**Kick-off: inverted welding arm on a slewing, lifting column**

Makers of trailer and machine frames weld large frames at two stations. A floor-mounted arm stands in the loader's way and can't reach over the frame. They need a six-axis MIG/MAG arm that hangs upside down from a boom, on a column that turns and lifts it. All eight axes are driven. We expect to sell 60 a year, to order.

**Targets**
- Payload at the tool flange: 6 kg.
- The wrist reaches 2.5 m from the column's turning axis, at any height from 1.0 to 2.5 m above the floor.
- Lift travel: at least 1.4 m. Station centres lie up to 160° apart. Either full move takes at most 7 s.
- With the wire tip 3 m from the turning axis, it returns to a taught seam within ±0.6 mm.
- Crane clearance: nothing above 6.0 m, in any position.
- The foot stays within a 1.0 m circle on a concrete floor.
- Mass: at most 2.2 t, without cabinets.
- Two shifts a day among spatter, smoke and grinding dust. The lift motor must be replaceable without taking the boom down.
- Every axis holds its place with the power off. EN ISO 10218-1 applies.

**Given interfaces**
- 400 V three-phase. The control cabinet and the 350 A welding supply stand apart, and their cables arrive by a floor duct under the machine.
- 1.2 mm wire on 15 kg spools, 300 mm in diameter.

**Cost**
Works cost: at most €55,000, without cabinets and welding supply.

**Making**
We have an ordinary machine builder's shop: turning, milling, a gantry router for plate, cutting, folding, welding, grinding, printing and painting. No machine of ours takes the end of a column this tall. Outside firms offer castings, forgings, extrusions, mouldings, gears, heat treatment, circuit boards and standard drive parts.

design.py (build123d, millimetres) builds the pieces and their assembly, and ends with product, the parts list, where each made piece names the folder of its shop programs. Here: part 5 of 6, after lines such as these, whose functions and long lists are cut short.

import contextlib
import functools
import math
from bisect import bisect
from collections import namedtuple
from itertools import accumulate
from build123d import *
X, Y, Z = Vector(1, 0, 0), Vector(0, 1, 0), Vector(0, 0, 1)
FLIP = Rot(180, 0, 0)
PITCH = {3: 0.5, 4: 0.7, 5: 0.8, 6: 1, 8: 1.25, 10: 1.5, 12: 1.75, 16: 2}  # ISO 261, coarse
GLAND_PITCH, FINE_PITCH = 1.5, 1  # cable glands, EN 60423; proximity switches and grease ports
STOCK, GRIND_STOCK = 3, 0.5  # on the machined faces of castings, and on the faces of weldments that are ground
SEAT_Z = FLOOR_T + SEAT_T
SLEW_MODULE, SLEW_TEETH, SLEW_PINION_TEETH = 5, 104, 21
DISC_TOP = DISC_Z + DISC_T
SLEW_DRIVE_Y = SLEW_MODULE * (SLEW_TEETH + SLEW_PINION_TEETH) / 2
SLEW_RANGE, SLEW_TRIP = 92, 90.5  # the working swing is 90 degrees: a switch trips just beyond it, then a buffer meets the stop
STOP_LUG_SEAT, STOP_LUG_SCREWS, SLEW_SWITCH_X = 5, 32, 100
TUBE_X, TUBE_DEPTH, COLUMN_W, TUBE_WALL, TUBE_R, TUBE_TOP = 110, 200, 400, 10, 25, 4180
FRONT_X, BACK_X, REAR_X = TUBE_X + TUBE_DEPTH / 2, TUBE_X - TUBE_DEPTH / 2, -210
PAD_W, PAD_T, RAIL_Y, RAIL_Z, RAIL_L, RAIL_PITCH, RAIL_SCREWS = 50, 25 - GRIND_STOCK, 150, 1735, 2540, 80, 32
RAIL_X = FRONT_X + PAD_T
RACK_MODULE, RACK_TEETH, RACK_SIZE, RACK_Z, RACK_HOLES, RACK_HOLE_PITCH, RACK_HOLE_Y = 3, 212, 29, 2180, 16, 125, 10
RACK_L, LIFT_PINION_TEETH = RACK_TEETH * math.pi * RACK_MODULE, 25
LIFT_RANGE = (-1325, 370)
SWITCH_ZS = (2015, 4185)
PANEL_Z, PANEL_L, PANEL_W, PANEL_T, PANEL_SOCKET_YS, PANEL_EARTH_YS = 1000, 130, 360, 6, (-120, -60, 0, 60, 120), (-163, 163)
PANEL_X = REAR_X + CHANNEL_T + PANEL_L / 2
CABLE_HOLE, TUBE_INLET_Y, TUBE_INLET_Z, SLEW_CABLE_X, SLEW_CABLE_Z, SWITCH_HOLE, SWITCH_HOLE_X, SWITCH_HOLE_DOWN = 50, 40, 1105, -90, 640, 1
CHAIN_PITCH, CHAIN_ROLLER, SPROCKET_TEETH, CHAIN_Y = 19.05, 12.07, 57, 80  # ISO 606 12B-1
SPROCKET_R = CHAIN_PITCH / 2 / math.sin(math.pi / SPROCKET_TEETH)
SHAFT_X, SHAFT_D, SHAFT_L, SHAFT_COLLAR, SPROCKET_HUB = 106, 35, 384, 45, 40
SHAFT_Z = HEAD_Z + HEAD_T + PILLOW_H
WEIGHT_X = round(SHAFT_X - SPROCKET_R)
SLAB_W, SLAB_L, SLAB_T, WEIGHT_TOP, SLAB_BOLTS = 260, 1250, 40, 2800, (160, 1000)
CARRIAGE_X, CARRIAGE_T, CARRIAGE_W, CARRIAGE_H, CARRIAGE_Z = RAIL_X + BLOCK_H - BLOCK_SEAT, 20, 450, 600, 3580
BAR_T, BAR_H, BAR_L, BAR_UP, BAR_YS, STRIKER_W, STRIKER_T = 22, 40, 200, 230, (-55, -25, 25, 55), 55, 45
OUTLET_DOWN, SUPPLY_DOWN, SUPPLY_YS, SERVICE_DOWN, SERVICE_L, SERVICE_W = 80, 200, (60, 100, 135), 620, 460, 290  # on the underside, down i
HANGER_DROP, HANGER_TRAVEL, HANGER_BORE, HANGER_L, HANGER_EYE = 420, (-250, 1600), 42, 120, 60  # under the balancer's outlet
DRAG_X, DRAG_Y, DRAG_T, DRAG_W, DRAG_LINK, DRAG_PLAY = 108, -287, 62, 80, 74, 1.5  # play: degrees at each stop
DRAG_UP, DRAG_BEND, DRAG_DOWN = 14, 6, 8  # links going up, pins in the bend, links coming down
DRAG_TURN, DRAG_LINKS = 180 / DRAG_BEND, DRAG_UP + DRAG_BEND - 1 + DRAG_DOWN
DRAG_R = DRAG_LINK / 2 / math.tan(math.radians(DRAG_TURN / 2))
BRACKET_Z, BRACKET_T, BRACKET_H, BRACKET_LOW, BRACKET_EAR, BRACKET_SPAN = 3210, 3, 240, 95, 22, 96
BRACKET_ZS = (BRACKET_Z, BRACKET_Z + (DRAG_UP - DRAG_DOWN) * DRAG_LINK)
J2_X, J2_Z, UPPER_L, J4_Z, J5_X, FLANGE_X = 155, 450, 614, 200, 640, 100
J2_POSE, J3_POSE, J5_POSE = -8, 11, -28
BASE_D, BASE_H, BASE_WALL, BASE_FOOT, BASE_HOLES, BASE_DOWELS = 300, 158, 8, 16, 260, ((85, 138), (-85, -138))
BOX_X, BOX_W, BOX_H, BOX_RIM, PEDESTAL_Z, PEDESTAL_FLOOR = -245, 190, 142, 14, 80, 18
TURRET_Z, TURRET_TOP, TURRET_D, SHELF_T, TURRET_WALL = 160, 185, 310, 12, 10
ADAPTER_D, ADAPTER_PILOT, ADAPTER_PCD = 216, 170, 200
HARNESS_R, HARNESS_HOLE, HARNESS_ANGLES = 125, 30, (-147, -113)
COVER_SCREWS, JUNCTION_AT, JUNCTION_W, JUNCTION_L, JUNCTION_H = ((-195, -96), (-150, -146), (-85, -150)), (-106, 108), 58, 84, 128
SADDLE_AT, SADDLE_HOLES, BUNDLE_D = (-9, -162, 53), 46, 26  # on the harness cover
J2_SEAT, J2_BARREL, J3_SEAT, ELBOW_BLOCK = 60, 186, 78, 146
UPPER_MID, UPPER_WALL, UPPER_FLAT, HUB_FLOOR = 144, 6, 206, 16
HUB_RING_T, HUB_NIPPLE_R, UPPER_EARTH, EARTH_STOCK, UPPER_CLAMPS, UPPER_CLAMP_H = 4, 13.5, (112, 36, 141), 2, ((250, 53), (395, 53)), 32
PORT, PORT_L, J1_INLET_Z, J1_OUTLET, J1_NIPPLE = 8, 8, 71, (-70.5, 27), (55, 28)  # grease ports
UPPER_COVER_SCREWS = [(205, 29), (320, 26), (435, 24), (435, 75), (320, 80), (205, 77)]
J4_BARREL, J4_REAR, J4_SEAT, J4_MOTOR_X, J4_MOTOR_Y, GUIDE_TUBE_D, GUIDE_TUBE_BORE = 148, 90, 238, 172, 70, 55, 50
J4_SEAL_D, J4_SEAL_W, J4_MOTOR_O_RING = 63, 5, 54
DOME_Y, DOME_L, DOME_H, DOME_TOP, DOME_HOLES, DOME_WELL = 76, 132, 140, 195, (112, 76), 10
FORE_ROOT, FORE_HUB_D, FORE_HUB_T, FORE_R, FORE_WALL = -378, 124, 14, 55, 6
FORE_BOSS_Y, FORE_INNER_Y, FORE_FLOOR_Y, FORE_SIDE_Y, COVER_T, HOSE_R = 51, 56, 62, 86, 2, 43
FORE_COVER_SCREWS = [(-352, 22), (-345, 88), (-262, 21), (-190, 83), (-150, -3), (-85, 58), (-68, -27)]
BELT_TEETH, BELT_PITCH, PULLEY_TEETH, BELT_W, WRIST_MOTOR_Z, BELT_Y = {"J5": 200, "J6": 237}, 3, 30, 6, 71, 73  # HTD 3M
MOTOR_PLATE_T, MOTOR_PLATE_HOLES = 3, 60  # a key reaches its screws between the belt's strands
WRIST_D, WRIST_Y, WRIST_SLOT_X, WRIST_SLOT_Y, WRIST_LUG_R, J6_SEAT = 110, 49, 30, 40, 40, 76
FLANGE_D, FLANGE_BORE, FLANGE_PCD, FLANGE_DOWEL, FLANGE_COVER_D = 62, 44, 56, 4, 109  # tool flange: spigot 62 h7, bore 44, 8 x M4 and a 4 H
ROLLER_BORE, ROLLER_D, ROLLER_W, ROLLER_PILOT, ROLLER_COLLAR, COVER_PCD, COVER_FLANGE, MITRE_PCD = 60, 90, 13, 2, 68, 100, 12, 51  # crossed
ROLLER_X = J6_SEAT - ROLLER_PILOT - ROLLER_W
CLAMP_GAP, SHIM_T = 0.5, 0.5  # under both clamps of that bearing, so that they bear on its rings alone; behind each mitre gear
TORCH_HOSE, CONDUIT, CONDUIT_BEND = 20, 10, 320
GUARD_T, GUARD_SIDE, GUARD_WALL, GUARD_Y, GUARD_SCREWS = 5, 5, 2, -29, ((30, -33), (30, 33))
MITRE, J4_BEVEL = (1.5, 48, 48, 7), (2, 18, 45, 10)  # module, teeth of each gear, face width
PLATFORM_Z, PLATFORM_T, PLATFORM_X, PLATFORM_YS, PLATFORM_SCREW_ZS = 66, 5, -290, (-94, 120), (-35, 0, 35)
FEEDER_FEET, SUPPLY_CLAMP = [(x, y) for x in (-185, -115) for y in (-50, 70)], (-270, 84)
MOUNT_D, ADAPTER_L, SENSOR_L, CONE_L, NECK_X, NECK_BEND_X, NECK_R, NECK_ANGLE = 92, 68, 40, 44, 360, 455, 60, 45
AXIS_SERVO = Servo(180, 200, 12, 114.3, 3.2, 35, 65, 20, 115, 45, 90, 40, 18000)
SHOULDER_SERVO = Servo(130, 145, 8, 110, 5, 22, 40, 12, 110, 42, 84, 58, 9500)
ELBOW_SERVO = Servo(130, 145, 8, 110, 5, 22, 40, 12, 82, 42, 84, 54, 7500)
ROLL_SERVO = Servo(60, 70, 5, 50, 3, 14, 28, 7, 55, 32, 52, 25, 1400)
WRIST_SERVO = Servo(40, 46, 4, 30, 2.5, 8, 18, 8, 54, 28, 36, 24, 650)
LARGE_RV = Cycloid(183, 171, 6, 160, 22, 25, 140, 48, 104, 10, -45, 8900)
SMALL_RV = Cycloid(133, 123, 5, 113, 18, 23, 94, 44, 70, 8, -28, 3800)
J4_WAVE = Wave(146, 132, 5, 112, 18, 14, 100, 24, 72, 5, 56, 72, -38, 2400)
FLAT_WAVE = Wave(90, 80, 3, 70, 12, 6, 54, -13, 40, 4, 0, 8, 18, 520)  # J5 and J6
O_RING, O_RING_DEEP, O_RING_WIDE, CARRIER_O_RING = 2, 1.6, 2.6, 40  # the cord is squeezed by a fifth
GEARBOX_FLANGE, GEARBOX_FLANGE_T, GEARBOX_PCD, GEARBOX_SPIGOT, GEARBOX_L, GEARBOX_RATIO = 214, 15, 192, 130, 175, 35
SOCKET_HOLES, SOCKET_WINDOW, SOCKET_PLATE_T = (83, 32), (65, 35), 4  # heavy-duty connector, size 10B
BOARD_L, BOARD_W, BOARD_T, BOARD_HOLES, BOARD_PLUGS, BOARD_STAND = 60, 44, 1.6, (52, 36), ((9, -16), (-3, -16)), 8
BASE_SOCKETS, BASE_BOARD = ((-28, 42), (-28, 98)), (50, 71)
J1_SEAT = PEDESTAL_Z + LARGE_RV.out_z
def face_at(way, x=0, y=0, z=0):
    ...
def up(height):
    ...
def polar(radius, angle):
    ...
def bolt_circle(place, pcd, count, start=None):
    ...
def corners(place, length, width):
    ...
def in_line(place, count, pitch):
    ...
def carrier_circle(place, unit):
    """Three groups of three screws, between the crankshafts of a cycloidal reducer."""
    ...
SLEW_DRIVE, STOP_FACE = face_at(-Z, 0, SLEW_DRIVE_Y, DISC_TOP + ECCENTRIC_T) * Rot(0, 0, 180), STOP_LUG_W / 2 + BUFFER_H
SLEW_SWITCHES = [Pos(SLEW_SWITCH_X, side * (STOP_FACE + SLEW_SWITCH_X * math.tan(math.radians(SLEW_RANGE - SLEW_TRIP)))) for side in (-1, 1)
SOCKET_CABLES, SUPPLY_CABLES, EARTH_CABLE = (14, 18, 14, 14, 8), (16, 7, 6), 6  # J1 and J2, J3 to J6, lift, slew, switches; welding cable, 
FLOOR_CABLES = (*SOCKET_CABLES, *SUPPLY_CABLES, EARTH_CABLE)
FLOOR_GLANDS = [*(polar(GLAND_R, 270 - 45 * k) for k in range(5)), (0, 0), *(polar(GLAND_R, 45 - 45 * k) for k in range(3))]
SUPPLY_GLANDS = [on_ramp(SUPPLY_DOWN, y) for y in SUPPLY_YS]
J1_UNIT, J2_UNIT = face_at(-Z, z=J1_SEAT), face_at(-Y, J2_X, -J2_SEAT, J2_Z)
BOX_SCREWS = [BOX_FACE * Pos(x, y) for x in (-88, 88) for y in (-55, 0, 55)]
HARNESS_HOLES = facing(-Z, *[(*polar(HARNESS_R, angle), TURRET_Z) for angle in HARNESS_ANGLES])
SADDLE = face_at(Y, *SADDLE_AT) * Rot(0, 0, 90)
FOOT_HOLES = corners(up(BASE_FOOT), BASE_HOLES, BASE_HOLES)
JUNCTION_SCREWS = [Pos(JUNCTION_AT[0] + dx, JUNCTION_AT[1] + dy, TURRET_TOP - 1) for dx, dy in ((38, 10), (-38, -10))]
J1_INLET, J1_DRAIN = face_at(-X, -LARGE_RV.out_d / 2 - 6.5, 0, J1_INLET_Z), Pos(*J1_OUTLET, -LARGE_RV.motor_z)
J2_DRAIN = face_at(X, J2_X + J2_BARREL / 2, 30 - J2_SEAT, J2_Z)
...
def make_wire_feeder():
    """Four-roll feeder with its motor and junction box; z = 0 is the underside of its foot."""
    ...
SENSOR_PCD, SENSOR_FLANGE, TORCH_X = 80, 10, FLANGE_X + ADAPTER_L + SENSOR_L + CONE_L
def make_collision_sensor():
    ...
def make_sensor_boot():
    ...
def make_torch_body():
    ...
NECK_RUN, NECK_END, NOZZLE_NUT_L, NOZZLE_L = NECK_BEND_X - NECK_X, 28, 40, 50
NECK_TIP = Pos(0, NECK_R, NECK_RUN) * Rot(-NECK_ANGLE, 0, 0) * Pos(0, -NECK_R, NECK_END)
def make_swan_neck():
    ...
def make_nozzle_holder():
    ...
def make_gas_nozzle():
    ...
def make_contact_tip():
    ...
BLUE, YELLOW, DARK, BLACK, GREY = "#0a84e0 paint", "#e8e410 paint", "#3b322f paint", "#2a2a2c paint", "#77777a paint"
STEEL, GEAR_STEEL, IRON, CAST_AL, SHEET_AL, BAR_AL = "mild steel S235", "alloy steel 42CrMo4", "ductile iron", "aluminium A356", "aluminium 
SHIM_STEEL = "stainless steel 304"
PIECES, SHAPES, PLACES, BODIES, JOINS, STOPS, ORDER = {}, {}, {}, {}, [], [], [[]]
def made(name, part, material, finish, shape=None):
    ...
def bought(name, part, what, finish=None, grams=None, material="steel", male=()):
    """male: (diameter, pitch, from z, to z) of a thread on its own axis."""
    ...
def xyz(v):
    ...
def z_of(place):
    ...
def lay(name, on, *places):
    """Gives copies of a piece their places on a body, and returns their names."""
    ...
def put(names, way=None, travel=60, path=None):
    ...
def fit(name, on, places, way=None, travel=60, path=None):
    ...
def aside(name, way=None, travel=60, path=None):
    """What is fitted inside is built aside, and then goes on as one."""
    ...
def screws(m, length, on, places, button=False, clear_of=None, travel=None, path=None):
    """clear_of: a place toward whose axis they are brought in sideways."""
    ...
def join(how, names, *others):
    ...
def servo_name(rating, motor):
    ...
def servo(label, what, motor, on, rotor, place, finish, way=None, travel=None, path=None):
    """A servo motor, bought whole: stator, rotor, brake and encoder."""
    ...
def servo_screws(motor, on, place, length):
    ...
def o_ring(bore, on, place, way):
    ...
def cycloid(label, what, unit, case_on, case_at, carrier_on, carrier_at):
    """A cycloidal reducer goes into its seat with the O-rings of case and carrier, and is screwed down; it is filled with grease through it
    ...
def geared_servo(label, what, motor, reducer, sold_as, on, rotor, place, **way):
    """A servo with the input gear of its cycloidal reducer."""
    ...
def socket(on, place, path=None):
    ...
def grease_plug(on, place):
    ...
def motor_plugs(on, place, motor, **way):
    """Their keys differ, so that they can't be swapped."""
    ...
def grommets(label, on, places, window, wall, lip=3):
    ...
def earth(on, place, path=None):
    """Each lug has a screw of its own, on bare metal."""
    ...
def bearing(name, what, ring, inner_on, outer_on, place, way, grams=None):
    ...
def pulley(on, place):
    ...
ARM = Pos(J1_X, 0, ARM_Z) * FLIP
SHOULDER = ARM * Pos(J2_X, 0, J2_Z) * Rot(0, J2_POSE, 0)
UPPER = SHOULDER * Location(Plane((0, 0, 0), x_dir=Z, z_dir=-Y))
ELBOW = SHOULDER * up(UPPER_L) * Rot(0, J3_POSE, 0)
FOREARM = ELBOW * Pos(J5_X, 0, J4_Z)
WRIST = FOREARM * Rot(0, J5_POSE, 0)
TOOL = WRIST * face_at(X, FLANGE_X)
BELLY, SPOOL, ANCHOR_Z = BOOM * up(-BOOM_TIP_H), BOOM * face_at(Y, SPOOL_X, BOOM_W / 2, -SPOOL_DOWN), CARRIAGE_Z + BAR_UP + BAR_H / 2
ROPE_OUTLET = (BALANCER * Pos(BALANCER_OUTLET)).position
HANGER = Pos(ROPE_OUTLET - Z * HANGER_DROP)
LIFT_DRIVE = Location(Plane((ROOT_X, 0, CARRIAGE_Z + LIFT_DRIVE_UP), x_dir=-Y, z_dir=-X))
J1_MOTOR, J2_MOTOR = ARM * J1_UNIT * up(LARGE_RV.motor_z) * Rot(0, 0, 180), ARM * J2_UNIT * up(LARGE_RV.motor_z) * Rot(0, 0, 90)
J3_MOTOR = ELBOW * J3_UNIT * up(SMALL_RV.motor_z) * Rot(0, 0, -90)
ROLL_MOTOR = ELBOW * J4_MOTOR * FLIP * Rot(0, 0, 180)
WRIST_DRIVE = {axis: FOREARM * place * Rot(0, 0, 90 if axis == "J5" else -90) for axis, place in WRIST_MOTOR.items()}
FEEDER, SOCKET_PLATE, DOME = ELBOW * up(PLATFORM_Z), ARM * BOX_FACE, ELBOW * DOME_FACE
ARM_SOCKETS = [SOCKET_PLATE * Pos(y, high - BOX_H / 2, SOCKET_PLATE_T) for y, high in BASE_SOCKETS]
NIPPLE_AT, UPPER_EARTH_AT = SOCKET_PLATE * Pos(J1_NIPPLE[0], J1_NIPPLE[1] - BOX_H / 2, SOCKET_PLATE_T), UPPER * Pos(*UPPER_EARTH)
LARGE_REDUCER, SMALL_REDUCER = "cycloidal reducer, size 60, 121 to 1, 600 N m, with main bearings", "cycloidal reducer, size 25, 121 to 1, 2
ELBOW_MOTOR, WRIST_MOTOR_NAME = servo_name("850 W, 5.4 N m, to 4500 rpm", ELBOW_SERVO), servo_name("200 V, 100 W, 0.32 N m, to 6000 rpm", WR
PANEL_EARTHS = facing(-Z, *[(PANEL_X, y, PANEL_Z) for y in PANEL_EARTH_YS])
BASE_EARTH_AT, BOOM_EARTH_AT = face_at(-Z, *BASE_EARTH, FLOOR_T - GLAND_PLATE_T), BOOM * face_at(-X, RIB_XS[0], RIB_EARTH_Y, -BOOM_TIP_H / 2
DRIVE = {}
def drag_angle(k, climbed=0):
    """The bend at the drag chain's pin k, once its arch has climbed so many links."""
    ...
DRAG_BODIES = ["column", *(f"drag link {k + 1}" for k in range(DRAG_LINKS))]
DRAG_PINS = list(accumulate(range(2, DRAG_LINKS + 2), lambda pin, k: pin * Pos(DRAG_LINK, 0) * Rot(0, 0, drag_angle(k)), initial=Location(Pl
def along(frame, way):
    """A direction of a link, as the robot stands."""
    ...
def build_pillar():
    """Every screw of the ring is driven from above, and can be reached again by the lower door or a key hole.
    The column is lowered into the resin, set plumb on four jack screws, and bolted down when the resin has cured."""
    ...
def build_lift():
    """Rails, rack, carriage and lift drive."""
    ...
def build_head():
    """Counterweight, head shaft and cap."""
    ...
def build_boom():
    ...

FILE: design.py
def build_shoulder():
    """The arm's base, J1, the turret and J2."""
    seat, z = ARM * up(J1_SEAT), along(ARM, Z)
    fit(made("Turret", make_turret(), IRON, BLUE), "turret", ARM)
    grommets("Turret", "turret", [ARM * p for p in HARNESS_HOLES], HARNESS_HOLE, TURRET_TOP + 1 - TURRET_Z, 1.5)
    fit(made("Motor adapter", make_motor_adapter(), BAR_AL, "bright aluminium"), "turret", seat, -z, 30)
    screws(8, 45, "turret", bolt_circle(seat * FLIP, ADAPTER_PCD, 8))
    grease_plug("turret", seat * J1_DRAIN)
    grease_plug("turret", ARM * J2_DRAIN)
    j1 = cycloid("Large reducer", LARGE_REDUCER, LARGE_RV, "turret", ARM * J1_UNIT, "carriage", ARM * J1_UNIT)
    with aside("arm base", -z, 170):
        fit(made("Arm base", make_arm_base(), IRON, BLACK), "carriage", ARM)
        out = z_of(SOCKET_PLATE)
        fit(bought("Grease fitting", make_grease_fitting(), "push-in fitting M8 x 1 for a 6 mm grease line", "nickel", 9, "brass", [(PORT, FINE_PITCH, 0, 2 - PORT_L)]), "carriage", ARM * J1_INLET, out, 190)
        with aside("socket plate", out, 40):
            fit(made("Socket plate", make_socket_plate(), STEEL, BLACK), "carriage", SOCKET_PLATE)
            board = SOCKET_PLATE * Pos(BASE_BOARD[0], BASE_BOARD[1] - BOX_H / 2) * FLIP
            bought("Standoff", make_standoff(), f"hexagon standoff M3 x {BOARD_STAND}, male and female", "brass", 2, "brass", [(3, PITCH[3], 0, -4)])
            fit("Standoff", "carriage", corners(board, *BOARD_HOLES), -out, 10)
            fit(made("Battery board", make_battery_board(), "FR4", "green plastic"), "carriage", board * up(BOARD_STAND), -out, 10)
            screws(3, 6, "carriage", corners(board * up(BOARD_STAND + BOARD_T), *BOARD_HOLES), button=True)
            for place in ARM_SOCKETS:
                socket("carriage", place)
            what = "grease nipple DIN 71412 M8 x 1, with a tail for a 6 mm grease line"
            fit(bought("Bulkhead nipple", make_nipple(PORT, SOCKET_PLATE_T, FITTING_L), what, "zinc steel", 7, male=[(PORT, FINE_PITCH, 0, 0.6 - SOCKET_PLATE_T)]), "carriage", NIPPLE_AT, out, 25)
        screws(5, 12, "carriage", [ARM * p * up(SOCKET_PLATE_T) for p in BOX_SCREWS])
    screws(LARGE_RV.out_m, 35, "carriage", carrier_circle(ARM * face_at(-Z, z=PEDESTAL_Z - PEDESTAL_FLOOR), LARGE_RV))
    DRIVE["J1"] = (*geared_servo("Elbow servo", ELBOW_MOTOR, ELBOW_SERVO, "Large reducer", LARGE_REDUCER, "turret", "J1 rotor", J1_MOTOR, path=[z * 66, -X * 260]), j1)
    j2 = cycloid("Large reducer", LARGE_REDUCER, LARGE_RV, "turret", ARM * J2_UNIT, "upper arm", UPPER * up(J2_SEAT))
    what = servo_name("1.3 kW, 8.3 N m, to 4500 rpm", SHOULDER_SERVO)
    DRIVE["J2"] = (*geared_servo("Shoulder servo", what, SHOULDER_SERVO, "Large reducer", LARGE_REDUCER, "turret", "J2 rotor", J2_MOTOR), j2)
    fit(made("Harness cover", make_harness_cover(), "PA12", BLUE), "turret", ARM * up(TURRET_TOP + 1), z, 100)
    screws(5, 12, "turret", [ARM * Pos(x, y, TURRET_TOP + 6) for x, y in COVER_SCREWS])
    saddle = ARM * up(TURRET_TOP + 1) * SADDLE
    fit(bought("Harness saddle", make_saddle(), f"rubber-lined saddle clamp for a {BUNDLE_D} mm bundle, with M4 threads", "zinc steel", 35), "turret", saddle, z, 100)
    screws(4, 8, "turret", in_line(saddle * up(-3) * FLIP, 2, SADDLE_HOLES), button=True)
    fit(made("Junction box", make_junction_box(), "PA12", BLUE), "turret", ARM * Pos(*JUNCTION_AT, TURRET_TOP + 1), z, 100)
    screws(5, 12, "turret", [ARM * p * up(7) for p in JUNCTION_SCREWS])


def hub_screws(x, unit, face, recess):
    label, floor, out = "Shoulder" if unit is LARGE_RV else "Elbow", UPPER * Pos(x, 0, face + HUB_FLOOR), z_of(UPPER)
    fit(made(f"{label} hub ring", make_hub_ring(unit, recess), STEEL, "zinc steel"), "upper arm", floor, out, 50)
    screws(unit.out_m, 35 if unit is LARGE_RV else 30, "upper arm", carrier_circle(floor * up(HUB_RING_T), unit))
    fit(bought("Grease nipple", make_nipple(6, 5.5), "grease nipple DIN 71412 A M6", "zinc steel", 3, male=[(6, PITCH[6], 0, -4.9)]), "upper arm", floor * Pos(0, HUB_NIPPLE_R), out, 50)
    fit(made(f"{label} cap", make_hub_cap(recess), "PA12", BLUE), "upper arm", floor, out, 50)
    screws(5, 12, "upper arm", [floor * up(4)])


def roll_reducer():
    """The hollow strain wave reducer of J4 with the bevel gear on its input, screwed into its seat."""
    what, unit, place = "strain wave reducer, large-bore wrist unit, size 40, 30 to 1, 54 N m, bore 56, with sealed crossed roller bearing", J4_WAVE, ELBOW * J4_UNIT
    with aside("J4 reducer", z_of(place), 70):
        parts = (("housing", make_wave_housing, "elbow", BLUE, 0.5), ("output", make_wave_output, "forearm", "ground steel", 0.3), ("generator", make_wave_generator, "J4 input", "ground steel", 0.2))
        names = put([lay(bought(f"J4 reducer {part}", make(unit), what, look, round(share * unit.grams)), on, place)[0] for part, make, on, look, share in parts])
        o_ring(unit.spigot, "elbow", place * up(-O_RING_WIDE / 2), -z_of(place))
        apex = place * up(unit.in_z - ROLL_GEAR_BACK)
        gear = fit(bought("J4 bevel gear", make_roll_gear(), f"bevel gear, module {J4_BEVEL[0]}, {J4_BEVEL[2]} teeth, hardened", "blackened steel", 180), "J4 input", apex, -z_of(place), 15)
        screws(3, 12, "J4 input", bolt_circle(apex * up(ROLL_GEAR_FACE) * FLIP, gear_pcd(unit), 6))
    screws(unit.m, 25, "elbow", bolt_circle(place * up(unit.flange), unit.pcd, 12))
    return names, gear


def flat_reducer(axis, rating, seat, output_on, output_at):
    what = f"strain wave reducer, flat unit 20, {rating}, sealed, with crossed roller bearing"
    names = put(lay(bought(f"{axis} reducer housing", make_flat_wave_housing(), what, "grey steel", 260), "forearm", seat)
                + lay(bought(f"{axis} reducer output", make_flat_wave_output(), what, "ground steel", 190), output_on, output_at)
                + lay(bought(f"{axis} reducer generator", make_flat_wave_generator(), what, "ground steel", 70), f"{axis} input", seat), z_of(seat), 50)
    screws(FLAT_WAVE.m, 12, "forearm", bolt_circle(seat * up(FLAT_WAVE.flange), FLAT_WAVE.pcd, 8))
    return names

def build_elbow():
    """The upper arm, J3, the elbow and J4."""
    out = z_of(UPPER)
    fit(made("Upper arm", make_upper_arm(), CAST_AL, BLUE), "upper arm", UPPER, out, 30)
    hub_screws(*UPPER_HUBS[0])
    earth("upper arm", UPPER_EARTH_AT, [out * 70])
    with aside("upper arm cover", out, 60):
        fit(made("Upper arm cover", make_upper_arm_cover(), SHEET_AL, BLUE), "upper arm", UPPER * up(UPPER_FLAT))
        seats = [UPPER * Pos(*at, UPPER_FLAT) for at in UPPER_CLAMPS]
        bought("Harness clamp", make_cable_clamp(BUNDLE_D, UPPER_CLAMP_H, 2, 14), f"rubber-lined cable clamp, 20 to {BUNDLE_D} mm, with its own screw and an M6 boss", "zinc steel", 25)
        fit("Harness clamp", "upper arm", [seat * FLIP * Rot(0, 0, 90) for seat in seats], -out, 10)
        screws(6, 8, "upper arm", [seat * up(COVER_T) for seat in seats], button=True)
    screws(4, 10, "upper arm", [UPPER * Pos(x, y, UPPER_FLAT + COVER_T) for x, y in UPPER_COVER_SCREWS], button=True)
    with aside("elbow", -out, 60):
        fit(made("Elbow", make_elbow(), CAST_AL, BLUE), "elbow", ELBOW)
        j3 = cycloid("Small reducer", SMALL_REDUCER, SMALL_RV, "elbow", ELBOW * J3_UNIT, "upper arm", UPPER * Pos(UPPER_L, 0, J3_SEAT))
        DRIVE["J3"] = (*geared_servo("Elbow servo", ELBOW_MOTOR, ELBOW_SERVO, "Small reducer", SMALL_REDUCER, "elbow", "J3 rotor", J3_MOTOR), j3)
        j4, gear = roll_reducer()
        o_ring(J4_MOTOR_O_RING, "elbow", ELBOW * J4_MOTOR * up(-O_RING_DEEP / 2), out)
        with aside("J4 motor", out, 60):
            motor = servo("Roll servo", servo_name("200 V, 200 W, 0.64 N m, to 6000 rpm", ROLL_SERVO), ROLL_SERVO, "elbow", "J4 rotor", ROLL_MOTOR, BLACK)
            apex = ROLL_MOTOR * up(J4_MOTOR_Y) * FLIP
            pinion = fit(bought("J4 bevel pinion", make_roll_pinion(), "bevel gear, module 2, 18 teeth, hardened", "blackened steel", 130), "J4 rotor", apex, -out, 35)
            screws(5, 14, "J4 rotor", [apex * up(ROLL_PINION_FACE) * FLIP])
        servo_screws(ROLL_SERVO, "elbow", ROLL_MOTOR, 14)
        DRIVE["J4"] = (motor, j4, gear, pinion)
        motor_plugs("elbow", ROLL_MOTOR, ROLL_SERVO, way=-along(ELBOW, X), travel=20)
        dome = fit(made("Motor dome", make_motor_dome(), "PA12", BLUE), "elbow", DOME, out, 130)
        screws(4, 12, "elbow", corners(DOME * up(5), *DOME_HOLES), travel=130)
        mouth = DOME * DOME_STUB * up(STUB_L)
        join("press", fit(bought("Harness bush", make_bush(STUB_BORE, 22, 15), f"split rubber cable bush for a {STUB_BORE} hole and six leads", "black rubber", 16, "rubber EPDM"), "elbow", mouth, z_of(mouth), 20), dome)
        fit(bought("P-clip", make_p_clip(), "rubber-lined P-clip DIN 3016 for 8 mm, M6", "zinc steel", 6), "elbow", ELBOW * J3_CLIP, out, 15)
        screws(6, 10, "elbow", [ELBOW * J3_CLIP * up(CLIP_T)], button=True)
        for port in (J3_DRAIN, J4_FILLER, J4_DRAIN):
            grease_plug("elbow", ELBOW * port)
        back = ELBOW * J4_BACK
        o_ring(GUIDE_TUBE_D, "elbow", back * up(-O_RING_WIDE / 2), z_of(back))
        fit(made("Guide tube", make_guide_tube(), BAR_AL, "black anodised aluminium"), "elbow", back, z_of(back), 180)
        screws(4, 12, "elbow", bolt_circle(back * up(6), 68, 4))
        what = f"slim rotary shaft seal {GUIDE_TUBE_D} x {J4_SEAL_D} x {J4_SEAL_W}, NBR"
        join("press", fit(bought("J4 lip seal", make_lip_seal(), what, "black rubber", 6, "rubber NBR"), "forearm", ELBOW * J4_UNIT * up(J4_WAVE.out_z), -z_of(back), 10), j4[1:2])
        fit(made("Limb cap", make_limb_cap(), SHEET_AL, BLUE), "elbow", ELBOW * LIMB_CAP, -out, 10)
        screws(4, 10, "elbow", bolt_circle(ELBOW * LIMB_CAP * up(COVER_T), 53, 4), button=True)
    hub_screws(*UPPER_HUBS[1])
    with aside("feeder", -along(ELBOW, X), 60):
        fit(made("Feeder bracket", make_feeder_bracket(), STEEL, "#3a3a3c paint"), "elbow", FEEDER * up(-PLATFORM_T))
        fit(bought("Wire feeder", make_wire_feeder(), "robot wire feeder, four rolls, 42 V 100 W, insulated from its foot, with gas valve", GREY, 5200, "aluminium"), "elbow", FEEDER, along(ELBOW, Z), 30)
        screws(6, 14, "elbow", [FEEDER * face_at(-Z, x, y, -PLATFORM_T) for x, y in FEEDER_FEET])
        fit("Harness clamp", "elbow", FEEDER * Pos(*SUPPLY_CLAMP) * Rot(0, 0, 90), along(ELBOW, Z), 10)
        screws(6, 12, "elbow", [FEEDER * face_at(-Z, *SUPPLY_CLAMP, -PLATFORM_T)], button=True)
    screws(6, 14, "elbow", [ELBOW * p * up(PLATFORM_T) for p in PLATFORM_SCREWS])


def build_wrist():
    """The forearm, J5, J6 and the torch."""
    ahead, side = along(FOREARM, X), along(FOREARM, Y)
    fit(made("Forearm", make_forearm(), CAST_AL, BLUE), "forearm", FOREARM, ahead, 30)
    screws(J4_WAVE.out_m, 25, "forearm", bolt_circle(FOREARM * J4_OUTPUT * up(FORE_HUB_T + STOCK), J4_WAVE.out_pcd, 8))
    with aside("wrist", along(WRIST, X), 120):
        wrist = fit(made("Wrist", make_wrist(), CAST_AL, BLUE), "wrist", WRIST)
        ring = functools.partial(make_bearing_ring, *IDLE_BEARING)
        join("press", bearing("Wrist bearing", "ball bearing 61810, 50 x 65 x 7, sealed", ring, "J6 shaft", "wrist", WRIST * face_at(Y, y=-WRIST_Y), -side, 25)[1:], wrist)
    j5 = flat_reducer("J5", "80 to 1, 24 N m", FOREARM * J5_UNIT, "wrist", WRIST * J5_UNIT)
    screws(FLAT_WAVE.out_m, 16, "wrist", bolt_circle(WRIST * face_at(-Y, y=WRIST_SLOT_Y), FLAT_WAVE.out_pcd, 6))
    what, apex = f"mitre gear, module {MITRE[0]}, {MITRE[1]} teeth, hardened, lapped and marked as a pair", WRIST * face_at(-Y)  # they turn behind the reducer: 105 rpm, 0.4 m/s at the most
    by_the_slot = [side * 45, along(WRIST, -X) * 95, along(FOREARM, -Z) * 120]
    mitre = fit(bought("J6 drive gear", make_drive_gear(), f"{what}, with hub", "blackened steel", 260), "J6 shaft", apex, path=by_the_slot)
    fit(made("Drive gear shim", make_drive_shim(), SHIM_STEEL, "stainless steel"), "J6 shaft", apex * up(WRIST_Y - SHIM_T), -side, 50)
    j6 = flat_reducer("J6", "50 to 1, 17 N m", FOREARM * J6_UNIT, "J6 shaft", WRIST * J6_UNIT)
    screws(FLAT_WAVE.out_m, 20, "J6 shaft", bolt_circle(apex * up(DRIVE_GEAR_FACE) * FLIP, FLAT_WAVE.out_pcd, 6), path=by_the_slot)
    ahead, apex = z_of(TOOL), WRIST * face_at(X)
    with aside("tool flange", ahead, 60):
        flange = fit(made("Tool flange", make_tool_flange(), "steel C45", "blackened steel"), "flange", TOOL)
        ring = functools.partial(make_bearing_ring, ROLLER_BORE, ROLLER_D, ROLLER_W)
        bearing("J6 bearing", f"crossed roller bearing {ROLLER_BORE} x {ROLLER_D} x {ROLLER_W}, sealed", ring, "flange", "wrist", apex * up(ROLLER_X), -ahead, 150)
        fit(made("Flange gear shim", make_flange_shim(), SHIM_STEEL, "stainless steel"), "flange", apex * up(ROLLER_X - SHIM_T), -ahead, 10)
        gear = fit(bought("J6 bevel gear", make_flange_gear(), f"{what}, bore {FLANGE_BORE}", "blackened steel", 290), "flange", apex, -ahead, 15)
        screws(3, 16, "flange", bolt_circle(apex * up(MITRE_FACE) * FLIP, MITRE_PCD, 8))
    fit(made("Flange cover", make_flange_cover(), BAR_AL, BLUE), "wrist", WRIST * J6_FACE, ahead, 30)
    screws(4, 20, "wrist", bolt_circle(WRIST * J6_FACE * up(COVER_FLANGE), COVER_PCD, 8))
    fit(made("Gear guard", make_gear_guard(), "PA12", BLUE), "wrist", WRIST, path=[along(WRIST, -X) * 76, along(FOREARM, -Z) * 150])
    screws(3, 10, "wrist", [WRIST * p * up(GUARD_T) for p in GUARD_SEATS], button=True)
    for axis, hub, more in (("J5", FOREARM * J5_UNIT, (j5,)), ("J6", FOREARM * J6_UNIT, (j6, gear, mitre))):
        place, out = WRIST_DRIVE[axis], z_of(WRIST_DRIVE[axis])
        plate = FOREARM * WRIST_MOTOR[axis]
        with aside(f"{axis} motor", out, 150):
            motor = servo("Wrist servo", WRIST_MOTOR_NAME, WRIST_SERVO, "forearm", f"{axis} rotor", place, BLACK)
            fit(made("Motor plate", make_motor_plate(), STEEL, "zinc steel"), "forearm", plate, out, 25)
            screws(WRIST_SERVO.m, 10, "forearm", bolt_circle(plate * up(MOTOR_PLATE_T), WRIST_SERVO.pcd, 4), button=True)
            small = pulley(f"{axis} rotor", place * up(6))
        screws(4, 10, "forearm", in_line(plate * up(MOTOR_PLATE_T), 2, MOTOR_PLATE_HOLES), button=True)
        motor_plugs("forearm", place, WRIST_SERVO, way=-along(FOREARM, Z), travel=110)
        large = pulley(f"{axis} input", hub * up(6))
        run = Plane((hub * up(BELT_Y - FORE_FLOOR_Y)).position, x_dir=place.position - hub.position, z_dir=out)
        belt = lay(bought(f"{axis} belt", make_belt(axis), f"timing belt HTD 3M, {BELT_W} wide, endless, {BELT_TEETH[axis] * BELT_PITCH} long", "black rubber", 10, "rubber CR"), "forearm", Location(run))
        put(belt, out, 25)
        DRIVE[axis] = (motor, small, large, belt, *more)
        sign = 1 if axis == "J5" else -1
        fit(made("Forearm cover", make_forearm_cover(), SHEET_AL, BLUE), "forearm", FOREARM * face_at(-Y, y=sign * (FORE_SIDE_Y + COVER_T / 2) + COVER_T / 2), out, 10)
        screws(4, 10, "forearm", [FOREARM * face_at(Y * sign, x, sign * (FORE_SIDE_Y + COVER_T), z) for x, z in FORE_COVER_SCREWS], button=True)
    join("press", fit(bought("Dowel 4x12", make_dowel(FLANGE_DOWEL, 12), "ISO2338 4x12"), "flange", TOOL * DOWEL_AT * up(-7), ahead, 15), flange)
    fit(made("Torch adapter", make_torch_adapter(), BAR_AL, "#2a2a2c paint"), "flange", TOOL, ahead, 20)
    screws(4, 16, "flange", bolt_circle(TOOL * up(8), FLANGE_PCD, 8))
    what, sensor = "torch collision sensor for a hollow wrist, 24 V", TOOL * up(ADAPTER_L)
    put(lay(bought("Collision sensor", make_collision_sensor(), what, "bright aluminium", 520, "aluminium"), "flange", sensor)
        + lay(bought("Sensor boot", make_sensor_boot(), what, "black plastic", 280, "PA6", [(-30, 1.5, CONE_L, CONE_L - 18)]), "flange", sensor * up(SENSOR_L)), ahead, 20)
    screws(4, 18, "flange", bolt_circle(sensor * up(SENSOR_FLANGE), SENSOR_PCD, 6))
    what, neck = "robot MIG torch, 350 A, 45 degree neck", WRIST * face_at(X, NECK_X)
    put(lay(bought("Torch body", make_torch_body(), what, "black plastic", 450, "brass", [(30, 1.5, 0, -16)]), "flange", WRIST * face_at(X, TORCH_X))
        + lay(bought("Swan neck", make_swan_neck(), what, "brass", 420, "brass"), "flange", neck)
        + lay(bought("Nozzle holder", make_nozzle_holder(), what, "black plastic", 60, "brass"), "flange", neck * NECK_TIP)
        + lay(bought("Contact tip", make_contact_tip(), what, "copper", 25, "copper"), "flange", neck * NECK_TIP * up(NOZZLE_NUT_L))
        + lay(bought("Gas nozzle", make_gas_nozzle(), what, "chrome", 60, "copper"), "flange", neck * NECK_TIP * up(NOZZLE_NUT_L)), ahead, 30)


def build():
    BODIES["base"] = []
    build_pillar()
    build_lift()
    build_head()
    build_boom()
    join("press", fit("Dowel 12x20", "carriage", [ARM * Pos(*at, -12) for at in BASE_DOWELS], -Z, 20), ["Arm pad-1"])
    with aside("arm", -Z, 40):
        build_shoulder()
        build_elbow()
        build_wrist()
    screws(16, 40, "carriage", [ARM * p for p in FOOT_HOLES], clear_of=ARM * up(BASE_FOOT))


def copies(name):
    return [place * SHAPES[name] for place in PLACES[name]]


def hinge(name, on, moves, place, span=None):
    return {"name": name, "type": "hinge", "on": on, "moves": moves, "at": xyz(place.position), "axis": xyz(z_of(place)), **({"range": list(span)} if span else {})}


def spinner(name, on, place):
    return hinge(name, on, name, place)


def slide(name, on, at, span):
    return {"name": name, "type": "slide", "on": on, "moves": "carriage" if name == "lift" else name, "at": list(at), "axis": [0, 0, 1], "range": list(span)}


def joints():
    across = face_at(Y)
    return [
        hinge("slew", "base", "column", up(SEAT_Z), (-SLEW_RANGE, SLEW_RANGE)), spinner("slew pinion", "column", SLEW_DRIVE * FLIP), spinner("slew rotor", "column", SLEW_DRIVE * FLIP),
        slide("lift", "column", (RAIL_X, 0, CARRIAGE_Z), LIFT_RANGE), spinner("lift pinion", "carriage", LIFT_DRIVE), spinner("lift rotor", "carriage", LIFT_DRIVE),
        slide("counterweight", "column", (WEIGHT_X, 0, WEIGHT_TOP), (-LIFT_RANGE[1], -LIFT_RANGE[0])), spinner("head shaft", "column", face_at(Y, SHAFT_X, 0, SHAFT_Z)),
        {"name": "pack hanger", "type": "cord", "on": "carriage", "moves": "pack hanger", "at": xyz(ROPE_OUTLET), "axis": [0, 0, -1], "range": list(HANGER_TRAVEL), "holds_by": "load"},
        hinge("J1", "carriage", "turret", ARM * up(J1_SEAT), (-170, 170)), spinner("J1 rotor", "turret", J1_MOTOR),
        hinge("J2", "turret", "upper arm", SHOULDER * across, (-90 - J2_POSE, 155 - J2_POSE)), spinner("J2 rotor", "turret", J2_MOTOR),
        hinge("J3", "upper arm", "elbow", ELBOW * across, (-150 - J3_POSE, 85 - J3_POSE)), spinner("J3 rotor", "elbow", J3_MOTOR),
        hinge("J4", "elbow", "forearm", ELBOW * J4_UNIT, (-150, 150)), spinner("J4 input", "elbow", ELBOW * J4_UNIT), spinner("J4 rotor", "elbow", ROLL_MOTOR),
        hinge("J5", "forearm", "wrist", FOREARM * across, (-90 - J5_POSE, 135 - J5_POSE)), spinner("J5 input", "forearm", FOREARM * J5_UNIT), spinner("J5 rotor", "forearm", WRIST_DRIVE["J5"]),
        hinge("J6", "wrist", "flange", TOOL, (-210, 210)), spinner("J6 shaft", "wrist", WRIST * J6_UNIT), spinner("J6 input", "forearm", FOREARM * J6_UNIT), spinner("J6 rotor", "forearm", WRIST_DRIVE["J6"]),
        *({**hinge(name, on, name, pin, (-DRAG_PLAY - drag_angle(k), DRAG_TURN + DRAG_PLAY - drag_angle(k))), "limp": True} for k, (on, name, pin) in enumerate(zip(DRAG_BODIES, DRAG_BODIES[1:], DRAG_PINS), 1)),
    ]


def couple(follows, drive, ratio, a, b, **how):
    return {"follows": follows, "drive": drive, **({"ratio": ratio} if ratio else {}), "between": [a, b], **how}


def couples():
    out = []
    for axis, ratio in (("slew", SLEW_TEETH / SLEW_PINION_TEETH), ("lift", -math.degrees(2 / (RACK_MODULE * LIFT_PINION_TEETH)))):
        motor, box, pinion, mate = DRIVE[axis]
        out += [couple(f"{axis} pinion", axis, ratio, pinion[0], mate[0]), couple(f"{axis} rotor", f"{axis} pinion", GEARBOX_RATIO, box[2], box[1], unit=True)]
    out.append({"follows": "counterweight", "drive": "lift", "ratio": -1, "cable": True})
    for axis in ("J1", "J2", "J3"):
        motor, gear, reducer = DRIVE[axis]
        out.append(couple(f"{axis} rotor", axis, -121 if axis == "J2" else 121, gear[0], reducer[1], unit=True))
    motor, reducer, gear, pinion = DRIVE["J4"]
    out += [couple("J4 input", "J4", -30, reducer[2], reducer[1], unit=True), couple("J4 rotor", "J4 input", J4_BEVEL[2] / J4_BEVEL[1], pinion[0], gear[0])]
    motor, small, large, belt, reducer = DRIVE["J5"]
    out += [couple("J5 input", "J5", -80, reducer[2], reducer[1], unit=True), couple("J5 rotor", "J5 input", None, small[0], large[0], belt=belt[0])]
    motor, small, large, belt, reducer, gear, mitre = DRIVE["J6"]
    return out + [couple("J6 shaft", "J6", -1, mitre[0], gear[0]), couple("J6 input", "J6 shaft", -50, reducer[2], reducer[1], unit=True), couple("J6 rotor", "J6 input", None, small[0], large[0], belt=belt[0])]


def drives():
    """Rated and peak at the joint: the lower of what the motor gives through its gearing and what the reducer or the rack bears."""
    ratings = {"slew": (2900, 5200, 30), "lift": (7000, 12000, 250), "J1": (520, 1330, 190), "J2": (600, 1500, 180), "J3": (245, 612, 200), "J4": (33, 100, 400), "J5": (18, 51, 400), "J6": (11, 33, 630)}
    return [{"joint": axis, "by": DRIVE[axis][0][:2], "rated": rated, "peak": peak, "speed": speed, "brake": True, **({"with": "J5"} if axis == "J6" else {})} for axis, (rated, peak, speed) in ratings.items()]


SHOW = [
    (-6, {"slew": -25, "J1": 0, "J2": 25, "J3": -10, "J4": 0, "J5": -15, "J6": 0, "pack hanger": 100}, 1.8),
    (-6, {"slew": -25, "J1": 35, "J2": 40, "J3": -30, "J4": 30, "J5": -15, "J6": -45, "pack hanger": 180}, 1.0),
    (-6, {"slew": -25, "J1": -30, "J2": 35, "J3": -22, "J4": -35, "J5": -30, "J6": 60, "pack hanger": 120}, 1.6),
    (1, {"slew": 70, "J1": 0, "J2": 10, "J3": 0, "J4": 0, "J5": 20, "J6": 0, "pack hanger": 40}, 2.1),
    (0, {"slew": 0, "J1": 0, "J2": 0, "J3": 0, "J4": 0, "J5": 0, "J6": 0, "pack hanger": 0}, 1.2),
]


def show():
    steps, rolling = [], range(DRAG_UP + 1 + min(row[0] for row in SHOW), DRAG_UP + DRAG_BEND + 1 + max(row[0] for row in SHOW))
    for (start, before, _), (end, after, seconds) in zip(SHOW[-1:] + SHOW, SHOW):
        count = max(abs(end - start), 1)
        for step in range(1, count + 1):
            climbed = start + (end - start) * step // count
            move = {axis: round(before[axis] + (after[axis] - before[axis]) * step / count, 1) for axis in after}
            move.update({DRAG_BODIES[k]: drag_angle(k, climbed) - drag_angle(k) for k in rolling}, lift=2 * DRAG_LINK * climbed)
            move["head shaft"] = round(-360 * move["lift"] / (SPROCKET_TEETH * CHAIN_PITCH), 1)
            steps.append({"move": move, "seconds": round(seconds / count, 2), "steady": count > 1})
    return steps


# ---------------------------------------------------------------- cables

def on(body_, frame, *points):
    """Corners of a cable's way; from each one on it lies on that body."""
    return [(body_, (frame * Pos(*p)).position) for p in points]


def side_by_side(way, across, *spots):
    """The ways of a bundle's cables; a spot is measured along across, and square to it, at the first corner."""
    heads = [(b[1] - a[1]).normalized() for a, b in zip(way, way[1:])]
    across, ways = (across - heads[0] * across.dot(heads[0])).normalized(), []
    for u, v in spots:
        off, corners_ = across * u + heads[0].cross(across) * v, []
        for (body_, point), a, b in zip(way, heads[:1] + heads, heads + heads[-1:]):
            mitre = off - a * (off.dot(b) / (1 + a.dot(b)))
            corners_.append((body_, point + mitre))
            off = mitre - b * mitre.dot(b)
        ways.append(corners_)
    return ways


def cable(d, way, finish="black rubber", bend=None, hanging=(), free=80):
    """Rounds each corner where there is room, to five diameters or to its bundle's bend, and those of the hanging end widely; where it changes body, it is free for so far on both sides."""
    bodies, points = zip(*way, *hanging)
    heads, radii = [(b - a).normalized() for a, b in zip(points, points[1:])], [bend or 5 * d] * (len(way) - 1) + [CONDUIT_BEND] * len(hanging)
    wants = [0, *(max(r * math.tan(math.radians(a.get_angle(b)) / 2), free * (one != other)) for r, a, b, one, other in zip(radii, heads, heads[1:], bodies, bodies[1:])), 0]
    fits = [min(1, (b - a).length / max(u + v, 1)) for a, b, u, v in zip(points, points[1:], wants, wants[1:])]
    through = [[bodies[0], points[0], heads[0]]]
    for k in range(1, len(points) - 1):
        reach = wants[k] * min(fits[k - 1], fits[k])
        through += [[bodies[k - 1], points[k] - heads[k - 1] * reach, heads[k - 1]], [bodies[k], points[k] + heads[k] * reach, heads[k]]]
    through.append([bodies[-1], points[-1], heads[-1]])
    kept = through[:1] + [now for last, now in zip(through, through[1:]) if (now[1] - last[1]).length > 0.5]
    return {"d": d, "finish": finish, "through": [[body_, [round(c, 1) for c in point], xyz(head)] for body_, point, head in kept]}


def plugged(body_, place, motor, reach):
    """The last two corners of a lead, square to its motor's plug."""
    return on(body_, place * servo_plug(motor), (0, 0, reach), (0, 0, 0))


def plugged_aside(body_, place, motor, side, reach, plug=servo_plug):
    """The same for an angled plug; side is the way, round the plug, from which the lead comes."""
    radius, high = (MOTOR_PLUG_D / 2, MOTOR_PLUG_L[motor] - MOTOR_PLUG_D / 2) if motor in MOTOR_PLUG_L else (18, -12)
    return on(body_, place * plug(motor), (*polar(radius + reach, side), high), (*polar(radius, side), high))


WORLD, EARTH_LOOK, TRUNK_BEND, HARNESS_BEND = Location(), "#8cc63f rubber", 65, 35
POWER_LEAD, ENCODER_LEAD = (6, servo_plug), (5, encoder_plug)  # of J4 to J6: diameter and plug


def lug(body_, place, reach):
    """The last two corners of an earth lead."""
    return on(body_, place, (LUG_OFF, 0, LUG_H + reach), (LUG_OFF, 0, LUG_H))


def dress_pack():
    """Wire conduit, welding cable, feeder lead and gas hose hang from the boom in one pack. The balancer holds its slack back by the column, and pays it out as the arm reaches."""
    x, y = SUPPLY_CLAMP
    bight = on("elbow", FEEDER, (x + 70, y, UPPER_CLAMP_H), (x - 290, y, UPPER_CLAMP_H)) + on("elbow", HANGER, (-495, 150, -1500), (-495, 0, 0)) + on("pack hanger", HANGER, (495, 0, 0))
    *supply, wire = (way[::-1] for way in side_by_side(bight, along(FEEDER, Y), (4.5, 0), (-7.5, 3.7), (-7.5, -3.7), (-9, -12.5)))
    x, y, z = FEEDER_INLET
    conduit = on("carriage", SPOOL, SPOOL_OUTLET) + wire[:-2] + on("elbow", FEEDER, (x - 320, y, z), FEEDER_INLET)
    return conduit, [on("carriage", BELLY * place, (0, 0, 110)) + way + on("elbow", FEEDER, (x - 50, y, z), (x, y, z)) for place, way, (x, y, z) in zip(SUPPLY_GLANDS, supply, FEEDER_TERMINALS)]

def column_cables():
    """From the duct in the floor through the slewing ring to the socket panel; then up inside the tube, through the drag chain and along the boom."""
    column, boom = functools.partial(on, "column", WORLD), functools.partial(on, "carriage", WORLD)
    low, high, moving_x = BRACKET_ZS[0] + BRACKET_LOW / 2, BRACKET_ZS[1] + BRACKET_LOW / 2, DRAG_X + 2 * DRAG_R

    def through_ring(k):
        """They rise round the axis and hang slack, and twist along this length as the column turns."""
        return on("base", WORLD, (*FLOOR_GLANDS[k], 0)) + column((*FLOOR_GLANDS[k], 310))

    trunk = column((DRAG_X, -110, 1600), (DRAG_X, -110, low), (DRAG_X, DRAG_Y, low)) + [(name, pin.position) for name, pin in zip(DRAG_BODIES[1:] + ["carriage"], DRAG_PINS)]
    spots = (0, 13.5), (11.5, 0), (0, -13.5), (-12, 0), (-12.7, -12.7), (12.3, 14), (-12.7, 12.7)
    first, second, lift, *supply, bond = side_by_side(trunk + boom((moving_x, DRAG_Y, high), (moving_x, -120, high), (660, -120, high)), X, *spots)
    terminal = lambda k, dx=0: (PANEL_X + dx, PANEL_SOCKET_YS[k], PANEL_Z + SHELL_H)
    over = lambda point, z: (point[0], point[1], z)

    def riser(start, side, dy, dz, x):
        """Up from start, through a grommet in the tube's back, and on up."""
        y, z = side * TUBE_INLET_Y + dy, TUBE_INLET_Z + dz
        return column(start, over(start, z), (-30, y, z), (x, y, z), (x, y, 1300))

    def across(way, y, z):
        """Each at its own height from the boom's side to the window of the first rib."""
        return way + boom((770, way[-1][1].Y, z), (920, y, z))

    hood = lambda k: on("carriage", ARM_SOCKETS[k], (0, 0, SOCKET_H + PLUG_H + 80), (0, 0, SOCKET_H + PLUG_H))
    plug_z = PANEL_Z - SOCKET_H - PLUG_H
    out = [cable(SOCKET_CABLES[0], riser(terminal(0), -1, -9, 9, 85) + across(first, -30, 3762) + boom((1040, -25, 3740)) + hood(0), bend=TRUNK_BEND),
           cable(SOCKET_CABLES[1], riser(terminal(1), -1, 0, -8, 145) + across(second, 10, 3700) + boom((1080, 26, 3690)) + hood(1), bend=TRUNK_BEND),
           cable(SOCKET_CABLES[2], riser(terminal(2), -1, 9, 9, 115) + lift[:-1] + plugged_aside("carriage", LIFT_DRIVE * up(-GEARBOX_L), AXIS_SERVO, 90, 45), bend=TRUNK_BEND)]
    conduit, hanging = dress_pack()
    for k, (d, way, place, outside, (x, y, z)) in enumerate(zip(SUPPLY_CABLES, supply, SUPPLY_GLANDS, hanging, ((60, -90, 3735), (75, -135, 3668), (160, 10, 3790)))):
        inside = across(way, min(SUPPLY_YS[k], 110), z) + on("carriage", BELLY * place, (0, 0, 3530 - z), (0, 0, GLAND_H))
        out.append(cable(d, through_ring(len(SOCKET_CABLES) + k) + column((x + 10 * k, 20 * k - 25, 520), (x, y, 900), (x, y, 1320)) + inside, bend=TRUNK_BEND, hanging=outside, free=200))
    out.append(cable(CONDUIT, conduit[:1], hanging=conduit[1:], free=200))
    out.append(cable(3, on("carriage", WORLD, ROPE_OUTLET) + on("pack hanger", HANGER, (0, 0, HANGER_EYE)), "bright steel"))
    out += [cable(SOCKET_CABLES[k], through_ring(k) + column((PANEL_X - 25, 1.1 * y, 520), (PANEL_X, y, plug_z - 120), (PANEL_X, y, plug_z)), free=200) for k, y in enumerate(PANEL_SOCKET_YS)]
    out.append(cable(SOCKET_CABLES[3], column(terminal(3), over(terminal(3), 1078), (-45, 100, 1078), (-45, 100, 800), (SLEW_CABLE_X, 60, SLEW_CABLE_Z), (SLEW_CABLE_X, 292, SLEW_CABLE_Z), (-195, SLEW_DRIVE_Y, 580))
                     + plugged("column", SLEW_DRIVE * up(-GEARBOX_L), AXIS_SERVO, 60)))
    for k, place in enumerate(SLEW_SWITCHES):
        start, x, y = terminal(4, 20 - 8 * k), -10 - 8 * k, place.position.Y
        out.append(cable(4, column(start, over(start, 1050 + 8 * k), (x, 150, 1050 + 8 * k), (x, 150 + 6 * k, 520), (x, 92, 405 - 12 * k), (70, 92, 405 - 12 * k), (SLEW_SWITCH_X + 30, y, 330), (SLEW_SWITCH_X, y, 240), (SLEW_SWITCH_X, y, DISC_TOP + 18))))
    for k, z in enumerate(SWITCH_ZS):
        x, side, hole = FRONT_X + PAD_T / 2, COLUMN_W / 2 + 12, z - SWITCH_HOLE_DOWN
        out.append(cable(4, riser(terminal(4, -8 * k - 4), 1, -7 * k, 10, SWITCH_HOLE_X - 110) + column((SWITCH_HOLE_X, 150 - 8 * k, 1500), (SWITCH_HOLE_X, 150 - 8 * k, hole), (SWITCH_HOLE_X, side + 12, hole),
                                                                                                         (x, side + 10, hole), (x, RAIL_Y + 30, z - 48), (x, RAIL_Y + 30, z - 22))))
    out += [cable(EARTH_CABLE, way, EARTH_LOOK, TRUNK_BEND, free=120) for way in (
        through_ring(len(FLOOR_CABLES) - 1) + column((-20, -100, 390), (-128, -175, 560)) + lug("column", PANEL_EARTHS[0], 100), lug("base", BASE_EARTH_AT, 8),
        lug("column", PANEL_EARTHS[1], 40)[::-1] + riser((-55, 178, PANEL_Z - LUG_H - 40), 1, 8, -6, 70) + bond + boom((720, -165, 3725)) + lug("carriage", BOOM_EARTH_AT, 100))]
    for y in (-CHAIN_Y, CHAIN_Y):  # the counterweight's roller chains, 12B-1, from one connecting link to the other
        arch = [["column", xyz((SHAFT_X + x, y, SHAFT_Z + z)), xyz(Vector(-z, 0, x).normalized())] for x, z in (polar(SPROCKET_R, angle) for angle in range(0, 181, 30))]
        pin = CHAIN_BOLT_EYE + CHAIN_PITCH
        ends = [["carriage", [CARRIAGE_X - BAR_T / 2, y, ANCHOR_Z + pin], [0, 0, 1]], ["counterweight", [WEIGHT_X, y, WEIGHT_TOP + pin], [0, 0, -1]]]
        out.append({"d": 16, "finish": "blackened steel", "through": [ends[0], *arch, ends[1]]})
    return out


def j1_loop(r, low, high, hole):
    """Round the pedestal, back on itself and up through a hole in the turret: the bend rolls as J1 turns."""
    at = lambda angle, z, radius=r + 2: (*polar(radius, angle), z)
    hole = HARNESS_ANGLES[hole] + 360
    return (on("carriage", ARM, *(at(angle, low) for angle in (140, 110, 80, 40))) + on("turret", ARM, at(40, high), *(at(angle, high) for angle in range(80, hole - 20, 25)))
            + on("turret", ARM, at(hole, high, HARNESS_R)))


def arm_cables():
    """From the base's sockets: one lead for each of the large motors; two for each of the small ones, one for power and brake and one for the encoder."""
    base, turret, upper, elbow, forearm, dome = (functools.partial(on, name, frame) for name, frame in (("carriage", ARM), ("turret", ARM), ("upper arm", UPPER), ("elbow", ELBOW), ("forearm", FOREARM), ("elbow", DOME)))
    inlet = lambda k: on("carriage", ARM_SOCKETS[k], (0, 0, -SHELL_H), (0, 0, -SHELL_H - 26))
    above = lambda hole, z: turret((*polar(HARNESS_R, HARNESS_ANGLES[hole]), z))
    j1, j2 = side_by_side(inlet(0) + base((-168, 26, 84), (-136, 30, 26)) + j1_loop(128, 24, 112, 0) + above(0, 200), Z, (-4.6, 0), (4.6, 0))
    out = [cable(9, j1[:-1] + [("turret", j1[-1][1] + along(ARM, Z) * 34)] + turret((-150, -58, 237)) + plugged("turret", J1_MOTOR, ELBOW_SERVO, 40)),
           cable(9, j2[:-1] + [("turret", j2[-1][1] + along(ARM, Z) * 18)] + turret((-128, -12, 210), (-104, 50, 200), (-104, 136, 200), (-104, 136, 274), (-104, 40, 274), (-76, -10, 300), (-50, -20, 378), (56, -4, 384))
                 + plugged_aside("turret", J2_MOTOR, SHOULDER_SERVO, 0, 67))]

    # The harness of J3 to J6 crosses J2 and J3 on their axes, outside the hubs, so that it only twists there; it is clamped on both sides of each.
    y, z = SADDLE_AT[1] + SADDLE_H, TURRET_TOP + 1 + SADDLE_AT[2]
    shoulder = above(1, 197) + turret((-46, y, z), (70, y, z), (112, -148, 310), (132, -178, 372)) + upper((0, 26, 180), (100, 46, 212))
    inside = upper((165, 52, 166), *((x, y, UPPER_FLAT - UPPER_CLAMP_H) for x, y in ((225, 53), (420, 53))), (484, 38, 168), (535, 22, 262))
    arch = elbow((0, -300, 0)) + on("elbow", DOME * DOME_STUB, (0, 0, STUB_L + 75), (0, 0, STUB_L - 18))
    way = inlet(1) + base((-150, -20, 26), (-106, 18, 24)) + j1_loop(108, 24, 104, 1) + shoulder + inside + arch
    j3, bond, j4, j4_encoder, *wrist = side_by_side(way, Z, (4.3, -7.4), (-2.7, -9.4), (-4.5, 1.7), (-4.2, -3.8), (-4.2, 7.3), (0.8, 4.8), (5.4, 1.7), (0.8, -1.3))
    out.append(cable(EARTH_CABLE, bond[:-len(inside + arch) - 1] + upper((88, 14, 198)) + lug("upper arm", UPPER_EARTH_AT, 22), EARTH_LOOK, HARNESS_BEND))
    clip = lambda y: on("elbow", ELBOW * J3_CLIP, (CLIP_OFF, y, CLIP_H))
    out.append(cable(8, j3[:-1] + clip(22) + clip(-70) + elbow((20, -80, -100)) + plugged_aside("elbow", J3_MOTOR, ELBOW_SERVO, 90, 42), bend=HARNESS_BEND))
    for way, (d, plug) in ((j4, POWER_LEAD), (j4_encoder, ENCODER_LEAD)):
        out.append(cable(d, way + plugged_aside("elbow", ROLL_MOTOR, ROLL_SERVO, 180, 18, plug)))
    spout = dome((-38, -2, 46), (-150, 0, 40)) + elbow((16, -31, J4_Z), (66, -17.5, J4_Z), (110, -17.5, J4_Z))
    leads = ("J5", ENCODER_LEAD, -39), ("J6", POWER_LEAD, -13), ("J6", ENCODER_LEAD, 13), ("J5", POWER_LEAD, 39)  # with their angles round the torch hose
    for way, bore, (axis, (d, plug), angle) in zip(wrist, side_by_side(spout, Y, (3, -3), (-3, -3), (-3, 3), (3, 3)), leads):
        side, beside = math.copysign(1, angle), lambda x, turn: (x, *polar(17.5, 90 - turn))
        past = forearm((-345, 19 * side, 15), (-296, 23 * side, 22)) if axis == "J5" else forearm((-352, 7 * side, 19))
        out.append(cable(d, way + bore + forearm(beside(-470, angle - 45), beside(-385, angle)) + past + plugged_aside("forearm", WRIST_DRIVE[axis], WRIST_SERVO, 180 * (axis == "J6"), 14, plug)))
    for (x, y), (socket_x, high), deep in zip(BOARD_PLUGS, BASE_SOCKETS, (-54, -44)):  # from the battery board into the back shell of each socket
        plug, shell = (BASE_BOARD[0] + x, -y), (socket_x + 24, high - BOX_H / 2)
        out.append(cable(4, on("carriage", SOCKET_PLATE, (*plug, -BOARD_STAND - BOARD_T - 6), (*plug, deep), (*shell, deep), (*shell, SOCKET_PLATE_T - SHELL_H))))
    grease = on("carriage", NIPPLE_AT, (0, 0, -SOCKET_PLATE_T - FITTING_L), (0, 0, -70)) + on("carriage", ARM * J1_INLET, (0, 0, 50), (0, 0, FITTING_L))
    hose = on("elbow", FEEDER, FEEDER_OUTLET) + forearm((-420, 0, 0)) + on("wrist", WRIST, (0, 0, 0)) + on("flange", WRIST, (140, 0, 0), (TORCH_X - 16, 0, 0))
    sensor_x, beside = TORCH_X - CONE_L - SENSOR_L / 2, TORCH_HOSE / 2 + 2.5
    pigtail = on("flange", WRIST, (TORCH_X - 16, beside, 0), (sensor_x, beside, 0), (sensor_x, FLANGE_BORE / 2, 0))  # from the hose's front end to the collision sensor
    return out + [cable(6, grease), cable(TORCH_HOSE, hose), cable(3, pigtail)]


# The controller and the welding supply stand in cabinets of their own, with the fuses, the contactor and the stop circuit; their cables come up from a duct in the floor.
# Rails: 400 V three-phase, 16 A, to drives 1 to 3, 7 and 8; 200 V three-phase, from a 1 kVA transformer, to drives 4 to 6; all cut out on overload or by the motors' thermistors; 24 V, 10 A, for brakes and switches;
# 5 V, 2 A, for the encoders; 42 V, 5 A, for the feeder; the welding supply, 350 A. The stop circuit drops the drives' contactor and the brakes' 24 V.
# The 3.6 V cell on the battery board holds the arm's encoders, by one lead to arm socket 1 (J1, J2) and one to arm socket 2 (J3 to J6); those of slew and lift have their cells in the cabinet.
# Socket 1, cable 14 mm, arm socket 1: drives 1 and 2 (14 A peak, 1.5 mm2), with brake outputs and encoder inputs; leads to the J1 and J2 motors.
# Socket 2, cable 18 mm, arm socket 2: drives 3 (9 A peak, 1 mm2) and 4 to 6 (5 A peak, 0.5 mm2), likewise; leads to the plugs of the J3 to J6 motors.
# J4 to J6 each have a power lead (three phases, brake and earth) with a 630 V plug, and a screened encoder lead (5 V, data, cell and thermistor) with a plug of its own.
# Sockets 3 and 4, cables 14 mm: drives 7 and 8 (12 A rated, 28 A peak on paired contacts, 2.5 mm2), with brake outputs and encoder inputs; a lead each to the lift and the slew motor.
# Socket 5, cable 8 mm: 24 V inputs of the stop circuit, from the two slew switches and the two limit switches of the lift.
# Earth, 10 mm2: one lead to the base, and one to the socket panel and on to the boom; one from arm socket 2 to the upper arm; the other links are earthed through their motors' leads.
# Unbroken from the floor to the feeder: the welding cable, 70 mm2; the feeder's lead (motor, tacho, gas valve and the collision sensor's stop input); the gas hose, 6 x 4, for 25 l/min.
# The wire comes from the spool on the boom, through 3.9 m of conduit with swivel couplings and no bend under 300 mm; the farthest pose needs 3.1 m, round the arm. The torch hose takes wire, current, gas and the sensor's lead on.
def cables():
    return column_cables() + arm_cables()


if __name__ == "__main__":
    build()
    assembly = Compound(children=[
        *copies("Floor plate"),  # Floor plate
        *copies("Bearing seat"),  # Bearing seat
        *copies("Slew stop"),  # Slew stop
        *copies("Gland plate"),  # Gland plate
        *copies("Cable gland 14"),  # Cable gland 14
        *copies("Cable gland 18"),  # Cable gland 18
        *copies("Cable gland 8"),  # Cable gland 8
        *copies("Cable gland 16"),  # Cable gland 16
        *copies("Cable gland 7"),  # Cable gland 7
        *copies("Cable gland 6"),  # Cable gland 6
        *copies("Earth lug"),  # Earth lug
        *copies("Screw M6x8"),  # Screw M6x8
        *copies("Screw M6x16"),  # Screw M6x16
        *copies("Slewing ring gear"),  # Slewing ring gear
        *copies("Slewing inner ring"),  # Slewing inner ring
        *copies("Screw M12x70"),  # Screw M12x70
        *copies("Turning disc"),  # Turning disc
        *copies("Stop lug"),  # Stop lug
        *copies("Screw M16x50"),  # Screw M16x50
        *copies("Buffer"),  # Buffer
        *copies("Disc grommet"),  # Disc grommet
        *copies("Dowel 12x40"),  # Dowel 12x40
        *copies("Screw M12x50"),  # Screw M12x50
        *copies("Slew switch"),  # Slew switch
        *copies("Resin bed"),  # Resin bed
        *copies("Foot flange"),  # Foot flange
        *copies("Tube foot"),  # Tube foot
        *copies("Column tube"),  # Column tube
        *copies("Weight guide"),  # Weight guide
        *copies("Head channel"),  # Head channel
        *copies("Lower channel"),  # Lower channel
        *copies("Socket panel"),  # Socket panel
        *copies("Weight shelf"),  # Weight shelf
        *copies("Upper channel"),  # Upper channel
        *copies("Gusset"),  # Gusset
        *copies("Rail pad"),  # Rail pad
        *copies("Switch rail pad"),  # Switch rail pad
        *copies("Rack pad"),  # Rack pad
